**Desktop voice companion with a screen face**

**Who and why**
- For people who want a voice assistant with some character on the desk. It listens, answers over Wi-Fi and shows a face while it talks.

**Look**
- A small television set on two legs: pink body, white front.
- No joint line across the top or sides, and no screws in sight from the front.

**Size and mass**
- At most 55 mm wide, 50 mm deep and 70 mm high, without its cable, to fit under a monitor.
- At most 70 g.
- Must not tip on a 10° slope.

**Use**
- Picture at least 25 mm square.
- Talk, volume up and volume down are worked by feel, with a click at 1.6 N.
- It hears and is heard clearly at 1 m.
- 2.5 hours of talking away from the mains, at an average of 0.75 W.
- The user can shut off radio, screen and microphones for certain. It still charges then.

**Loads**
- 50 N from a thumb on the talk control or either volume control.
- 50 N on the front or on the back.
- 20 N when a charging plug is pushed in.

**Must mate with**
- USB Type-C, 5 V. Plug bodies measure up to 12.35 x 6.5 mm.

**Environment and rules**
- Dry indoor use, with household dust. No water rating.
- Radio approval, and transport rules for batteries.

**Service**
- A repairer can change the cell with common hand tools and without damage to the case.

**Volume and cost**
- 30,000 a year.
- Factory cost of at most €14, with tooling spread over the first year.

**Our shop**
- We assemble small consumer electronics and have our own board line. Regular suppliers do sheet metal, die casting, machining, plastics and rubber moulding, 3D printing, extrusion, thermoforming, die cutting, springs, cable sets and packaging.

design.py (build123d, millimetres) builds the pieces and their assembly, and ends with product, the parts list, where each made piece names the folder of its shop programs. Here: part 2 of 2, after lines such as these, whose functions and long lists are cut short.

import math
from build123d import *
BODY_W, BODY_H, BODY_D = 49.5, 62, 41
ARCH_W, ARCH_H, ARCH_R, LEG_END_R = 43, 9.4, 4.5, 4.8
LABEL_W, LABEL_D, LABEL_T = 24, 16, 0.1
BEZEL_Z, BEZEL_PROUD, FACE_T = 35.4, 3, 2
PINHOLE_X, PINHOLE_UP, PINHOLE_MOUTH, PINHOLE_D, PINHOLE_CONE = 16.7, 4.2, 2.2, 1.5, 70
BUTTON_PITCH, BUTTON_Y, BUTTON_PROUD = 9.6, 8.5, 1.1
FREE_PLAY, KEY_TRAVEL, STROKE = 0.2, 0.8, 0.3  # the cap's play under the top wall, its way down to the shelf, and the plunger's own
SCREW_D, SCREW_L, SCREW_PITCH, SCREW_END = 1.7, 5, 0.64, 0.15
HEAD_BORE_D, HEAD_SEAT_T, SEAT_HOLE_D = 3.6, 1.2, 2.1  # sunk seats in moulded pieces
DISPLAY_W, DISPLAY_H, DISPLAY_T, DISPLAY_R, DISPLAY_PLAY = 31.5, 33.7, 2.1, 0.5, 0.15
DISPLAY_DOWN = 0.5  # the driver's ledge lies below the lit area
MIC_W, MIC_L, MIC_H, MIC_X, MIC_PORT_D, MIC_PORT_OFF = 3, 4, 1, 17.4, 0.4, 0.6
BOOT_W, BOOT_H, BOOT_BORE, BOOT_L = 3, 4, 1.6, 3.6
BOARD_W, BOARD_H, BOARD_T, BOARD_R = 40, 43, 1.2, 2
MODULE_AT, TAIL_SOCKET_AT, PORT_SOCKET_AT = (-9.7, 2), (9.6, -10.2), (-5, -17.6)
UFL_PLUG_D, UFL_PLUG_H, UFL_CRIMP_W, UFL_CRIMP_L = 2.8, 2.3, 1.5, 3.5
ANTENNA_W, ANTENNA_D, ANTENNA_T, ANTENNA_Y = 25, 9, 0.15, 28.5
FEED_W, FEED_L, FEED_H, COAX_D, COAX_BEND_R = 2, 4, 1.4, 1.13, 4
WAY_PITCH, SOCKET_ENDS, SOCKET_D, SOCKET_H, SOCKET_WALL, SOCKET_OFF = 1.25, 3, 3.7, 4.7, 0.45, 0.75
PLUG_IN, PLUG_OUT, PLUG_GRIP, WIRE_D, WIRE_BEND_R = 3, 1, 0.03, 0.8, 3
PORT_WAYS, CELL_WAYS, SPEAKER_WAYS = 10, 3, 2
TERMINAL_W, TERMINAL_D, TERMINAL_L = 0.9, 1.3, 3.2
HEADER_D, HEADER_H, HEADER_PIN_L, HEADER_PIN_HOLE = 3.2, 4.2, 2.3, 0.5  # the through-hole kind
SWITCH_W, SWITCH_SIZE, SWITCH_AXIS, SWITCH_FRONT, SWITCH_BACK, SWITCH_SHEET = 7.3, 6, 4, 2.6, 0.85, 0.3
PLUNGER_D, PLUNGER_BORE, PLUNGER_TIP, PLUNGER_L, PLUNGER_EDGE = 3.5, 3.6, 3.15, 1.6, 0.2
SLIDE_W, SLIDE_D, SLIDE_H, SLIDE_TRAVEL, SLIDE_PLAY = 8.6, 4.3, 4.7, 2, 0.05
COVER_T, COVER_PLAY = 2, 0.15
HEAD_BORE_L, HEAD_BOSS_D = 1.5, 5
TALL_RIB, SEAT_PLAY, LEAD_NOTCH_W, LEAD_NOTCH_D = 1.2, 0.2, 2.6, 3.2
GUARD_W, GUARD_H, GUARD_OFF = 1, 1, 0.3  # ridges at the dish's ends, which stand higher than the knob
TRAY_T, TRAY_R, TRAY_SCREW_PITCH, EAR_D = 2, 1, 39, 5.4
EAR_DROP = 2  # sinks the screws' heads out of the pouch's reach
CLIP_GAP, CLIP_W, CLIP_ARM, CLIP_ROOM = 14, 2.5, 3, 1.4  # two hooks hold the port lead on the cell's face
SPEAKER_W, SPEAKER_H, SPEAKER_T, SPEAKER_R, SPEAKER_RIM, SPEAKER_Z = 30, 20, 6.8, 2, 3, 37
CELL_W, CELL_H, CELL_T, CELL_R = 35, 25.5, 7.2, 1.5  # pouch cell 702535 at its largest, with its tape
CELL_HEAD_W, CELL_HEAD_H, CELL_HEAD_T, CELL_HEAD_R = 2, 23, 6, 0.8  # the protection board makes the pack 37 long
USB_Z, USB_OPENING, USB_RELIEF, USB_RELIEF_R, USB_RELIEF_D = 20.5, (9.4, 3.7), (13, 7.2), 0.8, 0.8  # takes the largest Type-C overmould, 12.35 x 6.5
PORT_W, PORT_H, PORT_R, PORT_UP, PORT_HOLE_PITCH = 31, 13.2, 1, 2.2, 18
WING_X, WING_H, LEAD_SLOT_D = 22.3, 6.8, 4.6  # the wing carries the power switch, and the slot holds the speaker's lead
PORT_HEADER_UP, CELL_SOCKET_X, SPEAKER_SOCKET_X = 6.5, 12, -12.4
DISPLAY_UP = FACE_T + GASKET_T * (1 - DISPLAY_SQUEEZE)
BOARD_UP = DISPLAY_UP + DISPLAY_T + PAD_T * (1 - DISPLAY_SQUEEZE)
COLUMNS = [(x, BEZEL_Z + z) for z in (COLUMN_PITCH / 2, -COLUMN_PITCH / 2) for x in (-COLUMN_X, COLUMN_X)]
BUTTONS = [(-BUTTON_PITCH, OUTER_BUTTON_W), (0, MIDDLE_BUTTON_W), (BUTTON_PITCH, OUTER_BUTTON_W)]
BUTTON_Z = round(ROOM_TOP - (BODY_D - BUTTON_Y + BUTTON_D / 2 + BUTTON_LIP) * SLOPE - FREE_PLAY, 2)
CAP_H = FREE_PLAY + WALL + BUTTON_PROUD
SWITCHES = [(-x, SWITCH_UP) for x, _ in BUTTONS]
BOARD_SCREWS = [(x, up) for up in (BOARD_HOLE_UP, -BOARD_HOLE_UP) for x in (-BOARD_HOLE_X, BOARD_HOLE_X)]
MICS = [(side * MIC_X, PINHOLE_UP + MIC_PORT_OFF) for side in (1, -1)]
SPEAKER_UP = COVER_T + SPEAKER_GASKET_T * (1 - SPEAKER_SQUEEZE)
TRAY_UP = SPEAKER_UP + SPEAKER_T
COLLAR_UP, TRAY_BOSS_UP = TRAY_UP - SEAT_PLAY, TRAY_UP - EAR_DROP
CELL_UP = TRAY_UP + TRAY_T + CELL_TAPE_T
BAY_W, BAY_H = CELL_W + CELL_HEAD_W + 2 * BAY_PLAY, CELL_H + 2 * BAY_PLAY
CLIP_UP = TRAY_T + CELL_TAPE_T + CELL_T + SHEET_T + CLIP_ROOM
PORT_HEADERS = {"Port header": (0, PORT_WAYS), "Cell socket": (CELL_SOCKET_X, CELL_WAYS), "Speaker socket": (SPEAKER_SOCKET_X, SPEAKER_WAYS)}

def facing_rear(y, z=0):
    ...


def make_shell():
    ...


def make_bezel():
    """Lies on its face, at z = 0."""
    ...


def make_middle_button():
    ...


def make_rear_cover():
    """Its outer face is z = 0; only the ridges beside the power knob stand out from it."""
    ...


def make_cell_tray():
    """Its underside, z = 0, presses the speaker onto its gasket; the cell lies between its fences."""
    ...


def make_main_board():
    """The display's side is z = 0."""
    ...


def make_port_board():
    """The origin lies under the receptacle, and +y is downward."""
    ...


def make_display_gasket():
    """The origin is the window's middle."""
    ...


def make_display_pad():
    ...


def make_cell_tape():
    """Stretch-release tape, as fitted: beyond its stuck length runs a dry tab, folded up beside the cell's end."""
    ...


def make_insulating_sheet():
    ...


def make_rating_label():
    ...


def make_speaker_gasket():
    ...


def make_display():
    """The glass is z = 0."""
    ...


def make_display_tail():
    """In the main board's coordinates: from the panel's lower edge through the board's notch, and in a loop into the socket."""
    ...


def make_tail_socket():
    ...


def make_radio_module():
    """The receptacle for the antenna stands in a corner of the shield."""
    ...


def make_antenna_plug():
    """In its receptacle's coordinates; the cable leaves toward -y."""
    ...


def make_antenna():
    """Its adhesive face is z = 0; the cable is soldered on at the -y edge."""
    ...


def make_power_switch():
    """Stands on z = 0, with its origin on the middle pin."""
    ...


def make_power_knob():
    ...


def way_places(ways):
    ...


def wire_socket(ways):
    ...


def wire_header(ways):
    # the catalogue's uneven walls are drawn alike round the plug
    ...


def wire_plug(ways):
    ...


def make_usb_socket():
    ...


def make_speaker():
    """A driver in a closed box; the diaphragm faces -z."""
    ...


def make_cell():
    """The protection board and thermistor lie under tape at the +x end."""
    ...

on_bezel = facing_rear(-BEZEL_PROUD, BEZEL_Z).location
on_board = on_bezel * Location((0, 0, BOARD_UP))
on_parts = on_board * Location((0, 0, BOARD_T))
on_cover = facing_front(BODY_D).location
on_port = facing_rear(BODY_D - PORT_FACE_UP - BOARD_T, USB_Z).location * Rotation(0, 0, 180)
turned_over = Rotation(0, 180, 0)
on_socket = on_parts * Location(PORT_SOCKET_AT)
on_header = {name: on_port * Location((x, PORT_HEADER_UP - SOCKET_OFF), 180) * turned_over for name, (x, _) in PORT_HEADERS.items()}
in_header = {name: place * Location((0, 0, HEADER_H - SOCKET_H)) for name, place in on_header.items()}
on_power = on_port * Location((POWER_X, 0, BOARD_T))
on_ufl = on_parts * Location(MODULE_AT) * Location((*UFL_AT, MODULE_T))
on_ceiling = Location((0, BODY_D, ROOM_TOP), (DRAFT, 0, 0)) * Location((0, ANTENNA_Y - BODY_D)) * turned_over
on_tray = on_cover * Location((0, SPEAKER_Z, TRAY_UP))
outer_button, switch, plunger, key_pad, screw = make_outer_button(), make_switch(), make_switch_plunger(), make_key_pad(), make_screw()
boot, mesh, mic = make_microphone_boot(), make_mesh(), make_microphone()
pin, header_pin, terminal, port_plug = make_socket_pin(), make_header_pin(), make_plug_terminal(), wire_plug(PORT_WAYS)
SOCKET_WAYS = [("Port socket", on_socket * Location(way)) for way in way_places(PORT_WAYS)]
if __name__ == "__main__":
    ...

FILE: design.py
    HEADER_WAYS = [(name, in_header[name] * Location(way)) for name, (_, ways) in PORT_HEADERS.items() for way in way_places(ways)]
    # soft pieces are drawn at their free size, into what squeezes them
    boot_up = (FACE_T + BOARD_UP - MIC_H - BOOT_L) / 2

    assembly = Compound(children=[
        Location() * make_shell(),  # Shell-1
        on_bezel * make_bezel(),  # Bezel-1
        on_cover * make_rear_cover(),  # Rear cover-1
        *[Location((x, BUTTON_Y, BUTTON_Z)) * outer_button for x in (-BUTTON_PITCH, BUTTON_PITCH)],  # Outer button
        Location((0, BUTTON_Y, BUTTON_Z)) * make_middle_button(),  # Middle button-1
        on_bezel * Location((0, 0, FACE_T)) * make_display_gasket(),  # Display gasket-1
        on_bezel * Location((0, -DISPLAY_DOWN, DISPLAY_UP)) * make_display(),  # Display-1
        on_board * make_display_tail(),  # Display tail-1
        on_bezel * Location((0, -DISPLAY_DOWN, DISPLAY_UP + DISPLAY_T)) * make_display_pad(),  # Display pad-1
        *[on_bezel * Location((side * MIC_X, PINHOLE_UP, FACE_T)) * mesh for side in (1, -1)],  # Microphone mesh
        *[on_bezel * Location((side * MIC_X, PINHOLE_UP, boot_up)) * boot for side in (1, -1)],  # Microphone boot
        on_board * make_main_board(),  # Main board-1
        *[on_board * Location(at) * turned_over * mic for at in MICS],  # Microphone
        on_parts * Location(MODULE_AT) * make_radio_module(),  # Radio module-1
        on_ufl * make_antenna_plug(),  # Antenna plug-1
        on_ceiling * make_antenna(),  # Antenna-1
        *[on_parts * Location(at) * switch for at in SWITCHES],  # Switch
        *[on_parts * Location(at) * plunger for at in SWITCHES],  # Switch plunger
        *[on_parts * Location(at) * facing_rear(PLUNGER_TIP, SWITCH_AXIS).location * key_pad for at in SWITCHES],  # Key pad
        on_parts * Location(TAIL_SOCKET_AT) * make_tail_socket(),  # Tail socket-1
        on_socket * wire_socket(PORT_WAYS),  # Port socket-1
        on_socket * port_plug,  # Port plug-1
        in_header["Port header"] * port_plug,  # Port plug-2
        on_header["Cell socket"] * wire_header(CELL_WAYS),  # Cell socket-1
        in_header["Cell socket"] * wire_plug(CELL_WAYS),  # Cell plug-1
        on_header["Speaker socket"] * wire_header(SPEAKER_WAYS),  # Speaker socket-1
        in_header["Speaker socket"] * wire_plug(SPEAKER_WAYS),  # Speaker plug-1
        *[place * pin for _, place in SOCKET_WAYS],  # Socket pin
        *[place * Location((0, 0, SOCKET_H - PLUG_IN)) * terminal for _, place in SOCKET_WAYS + HEADER_WAYS],  # Plug terminal
        on_cover * Location((0, SPEAKER_Z, COVER_T)) * make_speaker_gasket(),  # Speaker gasket-1
        on_cover * Location((0, SPEAKER_Z, SPEAKER_UP)) * make_speaker(),  # Speaker-1
        on_tray * make_cell_tray(),  # Cell tray-1
        on_tray * Location((0, 0, TRAY_T)) * make_cell_tape(),  # Cell tape-1
        on_cover * Location((0, SPEAKER_Z, CELL_UP)) * make_cell(),  # Cell-1
        on_cover * Location((0, SPEAKER_Z, CELL_UP + CELL_T)) * make_insulating_sheet(),  # Insulating sheet-1
        on_port * make_port_board(),  # Port board-1
        on_port * Location((0, 0, BOARD_T)) * make_usb_socket(),  # USB socket-1
        on_header["Port header"] * wire_header(PORT_WAYS),  # Port header-1
        *[place * Location((0, 0, SOCKET_H - HEADER_H)) * header_pin for _, place in HEADER_WAYS],  # Header pin
        on_power * make_power_switch(),  # Power switch-1
        on_power * make_power_knob(),  # Power knob-1
        Location((0, BODY_D / 2, ARCH_H - LABEL_T)) * make_rating_label(),  # Rating label-1
        *[on_parts * Location(at) * screw for at in BOARD_SCREWS],  # Screw
        *[on_port * Location((side * PORT_HOLE_PITCH / 2, 0)) * turned_over * screw for side in (1, -1)],  # Screw
        *[on_tray * Location((side * TRAY_SCREW_PITCH / 2, 0, HEAD_SEAT_T - EAR_DROP)) * screw for side in (1, -1)],  # Screw
        *[facing_rear(BODY_D - HEAD_BORE_L).location * Location(at) * screw for at in COLUMNS],  # Screw
    ])

    PINK, WHITE = "#fbb1c5 plastic", "#f6f4f1 plastic"
    DISPLAY = "1.54 inch IPS LCD module 240 x 240, ST7789, 3.3 V, with LED backlight and flexible tail"
    SWITCH = "tactile switch 6 x 6 right angle, 1.6 N, with return dome, PTS645VL31"
    SLIDE = "slide switch SPDT, 0.1 A 12 V, with detent, OS102011MS2QN1"
    SOCKET = "surface-mount header 1.25 mm, 1 A a way, PicoBlade 53398"
    HEADER = "through-hole header 1.25 mm, 1 A a way, PicoBlade 53047"
    PLUG = "keyed plug 1.25 mm with crimp terminals, 1 A a way, PicoBlade 51021"
    KEYS = {"volume down": ("Outer button-1", 1), "talk": ("Middle button-1", 2), "volume up": ("Outer button-2", 3)}
    LEFT, RIGHT, FRONT, REAR, DOWN, UP = [-1, 0, 0], [1, 0, 0], [0, -1, 0], [0, 1, 0], [0, 0, -1], [0, 0, 1]

    def point(place, *at):
        return [round(v, 2) for v in (place * Location(at)).position]

    def pins(header):
        return [f"Header pin-{n}" for n, (name, _) in enumerate(HEADER_WAYS, 1) if name == header]

    def terminals(socket):
        return [f"Plug terminal-{n}" for n, (name, _) in enumerate(SOCKET_WAYS + HEADER_WAYS, 1) if name == socket]

    def lead(colours, *way, d=WIRE_D):
        """Wires side by side along way (place, heading, across)."""
        return [{"d": d, "finish": f"{colour} plastic",
                 "through": [["body", [round(p + a * (k - (len(colours) - 1) / 2) * WAY_PITCH, 2) for p, a in zip(at, across)], heading]
                             for at, heading, across in way]} for k, colour in enumerate(colours)]

    # The leads' ways
    CRIMP, ASKEW, LOOP_TOP, COAX_FOOT = (0, -SOCKET_OFF, SOCKET_H - PLUG_IN + TERMINAL_L), [-0.4, 0.6, 0], 50, 18
    bend, coax_bend = WIRE_BEND_R, COAX_BEND_R
    front_x, front_y, front_z = point(on_socket, *CRIMP)
    _, rear_y, rear_z = point(in_header["Port header"], *CRIMP)
    loop_front, loop_rear = front_y + PLUG_OUT + bend, BODY_D - TRAY_UP - CLIP_UP + CLIP_ROOM / 2
    loop_r, clip_z = (loop_rear - loop_front) / 2, SPEAKER_Z - BAY_H / 2
    cell_x, cell_y, cell_z = CELL_W / 2, BODY_D - CELL_UP - CELL_HEAD_T / 2, SPEAKER_Z - CELL_HEAD_H / 2
    cell_r = (cell_z - rear_z) / 3
    speaker_y, slot_z = BODY_D - COLLAR_UP + LEAD_NOTCH_D - WIRE_D, USB_Z - PORT_UP + PORT_H / 2 - LEAD_SLOT_D + WIRE_D
    coax_x, coax_y, coax_z = point(on_ufl, 0, -UFL_CRIMP_L, UFL_PLUG_H - UFL_CRIMP_W / 2)
    _, feed_y, feed_z = point(on_ceiling, 0, -ANTENNA_D / 2, ANTENNA_T + FEED_H / 2)
    coax_r = (feed_y - 2 * coax_bend - coax_y) / 2
    # Rails and their ways; there is no motor, brake, encoder or stop button
    #   VBUS, 5 V, 1 A: USB socket, resettable fuse of 1.1 A, port lead, charger and load-sharing diode
    #   VBAT, 3.7 V, 0.8 A at the peak, charged at 0.27 A: the cell's protection board, cell lead (red and black; yellow is the thermistor), port board, port lead, charger and load-sharing transistor
    #   VSYS, 3.5 to 4.7 V, 0.8 A: amplifier and regulator; the amplifier drives port lead and speaker lead with 0.8 W from the cell, or 1.3 W from the socket
    #   3.3 V, 0.5 A: radio module, both microphones and the three keys on the main board; panel and backlight through the display's tail
    #   The power switch shuts the regulator down through the port lead; the cell still charges, and switching on again resets the radio module
    cables = [
        # port lead, a ribbon 80 long that lies in one loop: VBAT, thermistor, power switch, ground, USB D-, D+, VBUS, ground, speaker minus, plus
        *lead(("red", *["grey"] * (PORT_WAYS - 1)),
              ([0, rear_y, rear_z], FRONT, LEFT), ([0, loop_rear + bend, rear_z], FRONT, LEFT), ([0, loop_rear, rear_z + bend], UP, LEFT), ([0, loop_rear, clip_z], UP, LEFT),
              ([front_x / 2, loop_rear, LOOP_TOP - loop_r], UP, LEFT), ([front_x / 2, loop_rear - loop_r, LOOP_TOP], FRONT, LEFT), ([front_x / 2, loop_front, LOOP_TOP - loop_r], DOWN, LEFT),
              ([front_x, loop_front, front_z + bend], DOWN, LEFT), ([front_x, loop_front - bend, front_z], FRONT, LEFT), ([front_x, front_y, front_z], FRONT, LEFT)),
        *lead(("black", "yellow", "red"),
              ([cell_x, cell_y, cell_z], DOWN, ASKEW), ([cell_x, cell_y - cell_r, cell_z - cell_r], FRONT, LEFT), ([(cell_x + CELL_SOCKET_X) / 2, cell_y - 2 * cell_r, rear_z + cell_r], DOWN, LEFT),
              ([CELL_SOCKET_X, cell_y - cell_r, rear_z], REAR, LEFT), ([CELL_SOCKET_X, rear_y, rear_z], REAR, LEFT)),
        *lead(("red", "black"),
              ([SPEAKER_SOCKET_X, speaker_y, SPEAKER_Z - SPEAKER_H / 2], DOWN, LEFT), ([SPEAKER_SOCKET_X, speaker_y, slot_z + bend], DOWN, LEFT), ([SPEAKER_SOCKET_X, speaker_y - bend, slot_z], FRONT, LEFT),
              ([SPEAKER_SOCKET_X, loop_rear + bend, slot_z], FRONT, LEFT), ([SPEAKER_SOCKET_X, loop_rear, (slot_z + rear_z) / 2], DOWN, LEFT),
              ([SPEAKER_SOCKET_X, loop_rear + bend, rear_z], REAR, LEFT), ([SPEAKER_SOCKET_X, rear_y, rear_z], REAR, LEFT)),
        # the antenna's coaxial lead, 80 long
        *lead(("black",),
              ([coax_x, coax_y, coax_z], DOWN, LEFT), ([coax_x, coax_y, COAX_FOOT + coax_r], DOWN, LEFT), ([coax_x, coax_y + coax_r, COAX_FOOT], REAR, LEFT),
              ([coax_x, coax_y + 2 * coax_r, COAX_FOOT + coax_r], UP, LEFT), ([coax_x, coax_y + 2 * coax_r, feed_z - 2 * coax_bend], UP, LEFT),
              ([coax_x - 2 * coax_bend, coax_y + 2 * coax_r, feed_z], LEFT, LEFT), ([0, feed_y, feed_z], REAR, LEFT), d=COAX_D),
    ]

    product = {
        "name": "Desktop screen-face AI companion",
        "yearly": 30000,
        "pieces": {
            "Shell": {"folder": "shell", "material": "ABS", "finish": PINK},
            "Bezel": {"folder": "bezel", "material": "ABS", "finish": WHITE},
            "Rear cover": {"folder": "rear_cover", "material": "ABS", "finish": PINK},
            "Cell tray": {"folder": "cell_tray", "material": "ABS", "finish": WHITE},
            "Outer button": {"folder": "outer_button", "material": "ABS", "finish": WHITE},
            "Middle button": {"folder": "middle_button", "material": "ABS", "finish": WHITE},
            "Main board": {"folder": "main_board", "material": "FR4", "finish": "green"},
            "Port board": {"folder": "port_board", "material": "FR4", "finish": "green"},
            "Key pad": {"folder": "key_pad", "material": "rubber EPDM", "finish": "black rubber"},
            "Microphone boot": {"folder": "microphone_boot", "material": "silicone", "finish": "grey rubber"},
            "Display gasket": {"folder": "display_gasket", "material": "foam", "finish": "black foam"},
            "Display pad": {"folder": "display_pad", "material": "foam", "finish": "black foam"},
            "Speaker gasket": {"folder": "speaker_gasket", "material": "foam", "finish": "black foam"},
            "Cell tape": {"folder": "cell_tape", "material": "foam", "finish": "white foam"},
            "Insulating sheet": {"folder": "insulating_sheet", "material": "PET", "finish": "#d9a441 plastic"},
            "Rating label": {"folder": "rating_label", "material": "PET", "finish": "white plastic"},
            "Display": {"bought": DISPLAY, "finish": "#dbe8ec plastic", "material": "glass", "grams": 4},
            "Display tail": {"bought": DISPLAY, "finish": "#c98a2b plastic", "material": "polyimide", "grams": 0.05, "flexible": True},
            "Microphone mesh": {"bought": "self-adhesive acoustic mesh disc 2.8 mm, open weave", "finish": "#d8d8d8 fabric", "material": "fabric", "grams": 0.0006},
            "Microphone": {"bought": "MEMS microphone MSM261S4030H0R, I2S, top port, 3.3 V", "finish": "steel", "grams": 0.03},
            "Radio module": {"bought": "Wi-Fi module ESP32-S3-WROOM-1U-N16R8, 3.3 V", "finish": "steel", "grams": 2.2},
            "Antenna": {"bought": "self-adhesive flexible antenna 2.4 GHz, 25 x 9 mm, with 80 mm of coaxial lead", "finish": "black plastic", "material": "polyimide", "grams": 0.3},
            "Antenna plug": {"bought": "U.FL plug, crimped on the coaxial lead", "finish": "brass", "material": "phosphor bronze", "grams": 0.05},
            "Power switch": {"bought": SLIDE, "finish": "steel", "grams": 0.4},
            "Power knob": {"bought": SLIDE, "finish": "black plastic", "grams": 0.03},
            "Switch": {"bought": SWITCH, "finish": "steel", "grams": 0.35},
            "Switch plunger": {"bought": SWITCH, "finish": "black plastic", "grams": 0.02},
            "Tail socket": {"bought": "FPC connector 12-way 0.5 mm with latch, FH12-12S", "finish": "#e8dcc0 plastic", "grams": 0.15},
            "Port socket": {"bought": SOCKET, "finish": "#e8dcc0 plastic", "grams": 0.25},
            "Socket pin": {"bought": SOCKET, "finish": "brass", "material": "phosphor bronze"},
            **{name: {"bought": HEADER, "finish": "#e8dcc0 plastic", "grams": ways / 50} for name, (_, ways) in PORT_HEADERS.items()},
            "Header pin": {"bought": HEADER, "finish": "brass", "material": "phosphor bronze"},
            **{f"{name} plug": {"bought": PLUG, "finish": "white plastic", "grams": ways / 80} for name, ways in (("Port", PORT_WAYS), ("Cell", CELL_WAYS), ("Speaker", SPEAKER_WAYS))},
            "Plug terminal": {"bought": PLUG, "finish": "brass", "material": "phosphor bronze"},
            "USB socket": {"bought": "USB-C receptacle, upright, 16 contacts, 5 V 3 A, GT-USB-7051A", "finish": "steel", "grams": 0.6},
            "Speaker": {"bought": "boxed speaker 20 x 30 mm, 8 ohm 2 W", "finish": "black plastic", "grams": 4.5},
            "Cell": {"bought": "lithium polymer cell 702535, 3.7 V 600 mAh, 37 x 25.5 x 7.2 mm at most, with thermistor and protection board against overcharge, deep discharge and short circuit", "finish": "aluminium", "grams": 11.5},
            "Screw": {"bought": "thread-forming screw for plastics PB 1.7 x 5, pan head, cross recess, flat end", "finish": "zinc steel", "material": "steel", "grams": 0.15,
                      "threads": [{"male": True, "d": SCREW_D, "pitch": -SCREW_PITCH, "from": [0, 0, 0], "to": [0, 0, -SCREW_L]}]},
        },
        "bodies": {"body": ["Shell-1"], **{f"{key} button": [cap] for key, (cap, _) in KEYS.items()},
                   **{f"{key} plunger": [f"Switch plunger-{n}", f"Key pad-{n}"] for key, (_, n) in KEYS.items()}, "power knob": ["Power knob-1"]},
        "joins": [
            ["Bezel-1", "Shell-1", "snap"],
            *[[copy, "Main board-1", "solder"] for copy in ("Radio module-1", "Microphone-1", "Microphone-2", "Switch-1", "Switch-2", "Switch-3", "Tail socket-1", "Port socket-1")],
            *[[copy, "Port board-1", "solder"] for copy in ("USB socket-1", "Power switch-1", "Port header-1", "Cell socket-1", "Speaker socket-1")],
            # each plug holds by its own friction lock, and pulls out by hand
            *[[f"{name} plug-1", f"{name} socket-1", "press"] for name in ("Port", "Cell", "Speaker")], ["Port plug-2", "Port header-1", "press"], ["Antenna plug-1", "Radio module-1", "press"],
            # foams, pads, meshes and films stick by their own adhesive backing
            ["Display gasket-1", "Bezel-1", "glue"], ["Display-1", "Display gasket-1", "glue"], ["Display pad-1", "Display-1", "glue"],
            *[[f"Key pad-{n}", f"Switch plunger-{n}", "glue"] for n in (1, 2, 3)], ["Antenna-1", "Shell-1", "glue"],
            ["Microphone mesh-1", "Bezel-1", "glue"], ["Microphone mesh-2", "Bezel-1", "glue"],
            ["Speaker gasket-1", "Rear cover-1", "glue"], ["Cell tape-1", "Cell tray-1", "glue"], ["Cell-1", "Cell tape-1", "glue"],
            ["Insulating sheet-1", "Cell-1", "glue"], ["Rating label-1", "Shell-1", "glue"],
        ],
        "joints": [
            *[{"name": key, "type": "slide", "on": "body", "moves": f"{key} button", "at": [x, BUTTON_Y, BUTTON_Z], "axis": UP, "range": [-KEY_TRAVEL, FREE_PLAY]}
              for key, (x, _) in zip(KEYS, BUTTONS)],
            # no setting is held: the dome inside each switch carries plunger and cap, and returns them
            *[{"name": f"{key} switch", "type": "slide", "on": "body", "moves": f"{key} plunger", "at": point(on_parts * Location(at), 0, SWITCH_FRONT, SWITCH_AXIS), "axis": UP,
               "range": [-STROKE, 0], "holds_by": [f"Switch-{n}", f"Switch plunger-{n}"]} for (key, (_, n)), at in zip(KEYS.items(), SWITCHES)],
            {"name": "power", "type": "slide", "on": "body", "moves": "power knob", "at": point(on_power, 0, 0, SLIDE_H), "axis": RIGHT,
             "range": [-SLIDE_TRAVEL, 0], "holds_by": ["Power switch-1", "Power knob-1"]},
        ],
        # after the click the key pad gives, until the cap lands on the bezel's shelf
        "stops": [*[stop for key, (cap, n) in KEYS.items() for stop in (
            {"joint": f"{key} switch", "at": -STROKE, "between": [f"Switch plunger-{n}", f"Switch-{n}"]},
            {"joint": key, "at": -KEY_TRAVEL, "between": [cap, "Bezel-1"]},
            {"joint": key, "at": FREE_PLAY, "between": [cap, "Shell-1"]})],
            *[{"joint": "power", "at": end, "between": ["Power knob-1", "Power switch-1"]} for end in (-SLIDE_TRAVEL, 0)]],
        "followers": [{"joint": f"{key} switch", "between": [f"Key pad-{n}", cap], "toward": 1} for key, (cap, n) in KEYS.items()],
        "cables": cables,
        "order": [
            {"group": "main board", "steps": [
                {"put": ["Main board-1"]},
                {"put": ["Microphone-1", "Microphone-2"], "from": FRONT, "travel": 10},
                {"put": ["Radio module-1", "Tail socket-1"], "from": REAR, "travel": 15},
                {"put": ["Port socket-1", *[f"Socket pin-{n + 1}" for n in range(PORT_WAYS)]], "from": REAR, "travel": 15},
                *[{"put": [f"Switch-{n}", f"Switch plunger-{n}"], "from": REAR, "travel": 15} for n in (1, 2, 3)],
                {"put": ["Key pad-1", "Key pad-2", "Key pad-3"], "from": UP, "travel": 10}]},
            {"group": "front unit", "steps": [
                {"put": ["Bezel-1"]},
                {"put": ["Display gasket-1"], "from": REAR, "travel": 20},
                {"put": ["Microphone mesh-1", "Microphone mesh-2"], "from": REAR, "travel": 20},
                {"put": ["Display-1"], "from": REAR, "travel": 20},
                {"put": ["Microphone boot-1", "Microphone boot-2"], "from": REAR, "travel": 20},
                {"put": ["Display pad-1"], "from": REAR, "travel": 20},
                {"put": ["@main board"], "from": REAR, "travel": 25},
                {"put": ["Screw-1", "Screw-2", "Screw-3", "Screw-4"], "from": REAR, "travel": 20},
                # the tail comes with the panel and stands up through the board's notch; now it is looped into its socket, whose own latch is shut on it
                {"put": ["Display tail-1"], "in_place": "threaded"},
                # the front unit lies face down before the shell while both leads are plugged in
                {"put": ["Port plug-1", *terminals("Port socket")], "from": REAR, "travel": 15},
                {"put": ["Antenna plug-1"], "from": REAR, "travel": 15}]},
            {"group": "port", "steps": [
                {"put": ["Port board-1"]},
                {"put": ["USB socket-1"], "from": REAR, "travel": 10},
                {"put": ["Power switch-1", "Power knob-1"], "from": REAR, "travel": 10},
                *[{"put": [f"{name}-1", *pins(name)], "from": FRONT, "travel": 10} for name in PORT_HEADERS]]},
            {"group": "rear unit", "steps": [
                {"put": ["Rear cover-1"]},
                {"put": ["Speaker gasket-1"], "from": FRONT, "travel": 20},
                {"put": ["Speaker-1"], "from": FRONT, "travel": 20},
                {"put": ["@port"], "from": FRONT, "travel": 20},
                {"put": ["Screw-5", "Screw-6"], "from": FRONT, "travel": 20},
                {"put": ["Speaker plug-1", *terminals("Speaker socket")], "from": FRONT, "travel": 10},
                {"put": ["Cell tray-1"], "from": FRONT, "travel": 20},
                {"put": ["Screw-7", "Screw-8"], "from": FRONT, "travel": 20},
                {"put": ["Cell tape-1"], "from": FRONT, "travel": 20},
                {"put": ["Cell-1"], "from": FRONT, "travel": 20},
                {"put": ["Insulating sheet-1"], "from": FRONT, "travel": 20},
                # the port lead reaches 48 out of the shell, and is plugged in while the rear unit lies flat beside it; the cell comes last
                {"put": ["Port plug-2", *terminals("Port header")], "from": FRONT, "travel": 15},
                {"put": ["Cell plug-1", *terminals("Cell socket")], "from": FRONT, "travel": 15}]},
            # the shell lies on its top until the front unit holds the caps in
            {"put": ["Shell-1"]},
            {"put": ["Antenna-1"], "path": [[0, 0, -10], [0, 25, 0]]},
            {"put": ["Outer button-1", "Middle button-1", "Outer button-2"], "path": [[0, 0, -10], [0, -20, 0]]},
            {"put": ["@front unit"], "from": FRONT, "travel": 25},
            {"put": ["@rear unit"], "from": REAR, "travel": 25},
            {"put": ["Screw-9", "Screw-10", "Screw-11", "Screw-12"], "from": REAR, "travel": 15},
            {"put": ["Rating label-1"], "from": DOWN, "travel": 15},
        ],
        "show": [
            {"move": {"power": -SLIDE_TRAVEL}, "seconds": 0.4}, {"move": {"power": 0}, "seconds": 0.4}, {"light": True, "seconds": 1},
            *[{"move": {key: to}, "seconds": 0.4} for key in ("talk", "volume up", "volume up", "volume down", "talk") for to in (-KEY_TRAVEL, 0)],
        ],
        "spec": {"grams": 60, "size": [BODY_W, BEZEL_PROUD + BODY_D + GUARD_H, BUTTON_Z + CAP_H], "volts": 3.7, "watts": 0.75, "run_hours": 2.5,
                 "work": [{"drive": key, "by": "finger", "out": f"{key} switch", "travel": STROKE, "newtons": 1.6} for key in KEYS],
                 "loads": [{"joint": "talk", "newtons": 50}, {"on": "USB socket-1", "newtons": 20, "way": FRONT}, {"on": "Bezel-1", "newtons": 50, "way": REAR}, {"on": "Rear cover-1", "newtons": 50, "way": FRONT}]},
    }
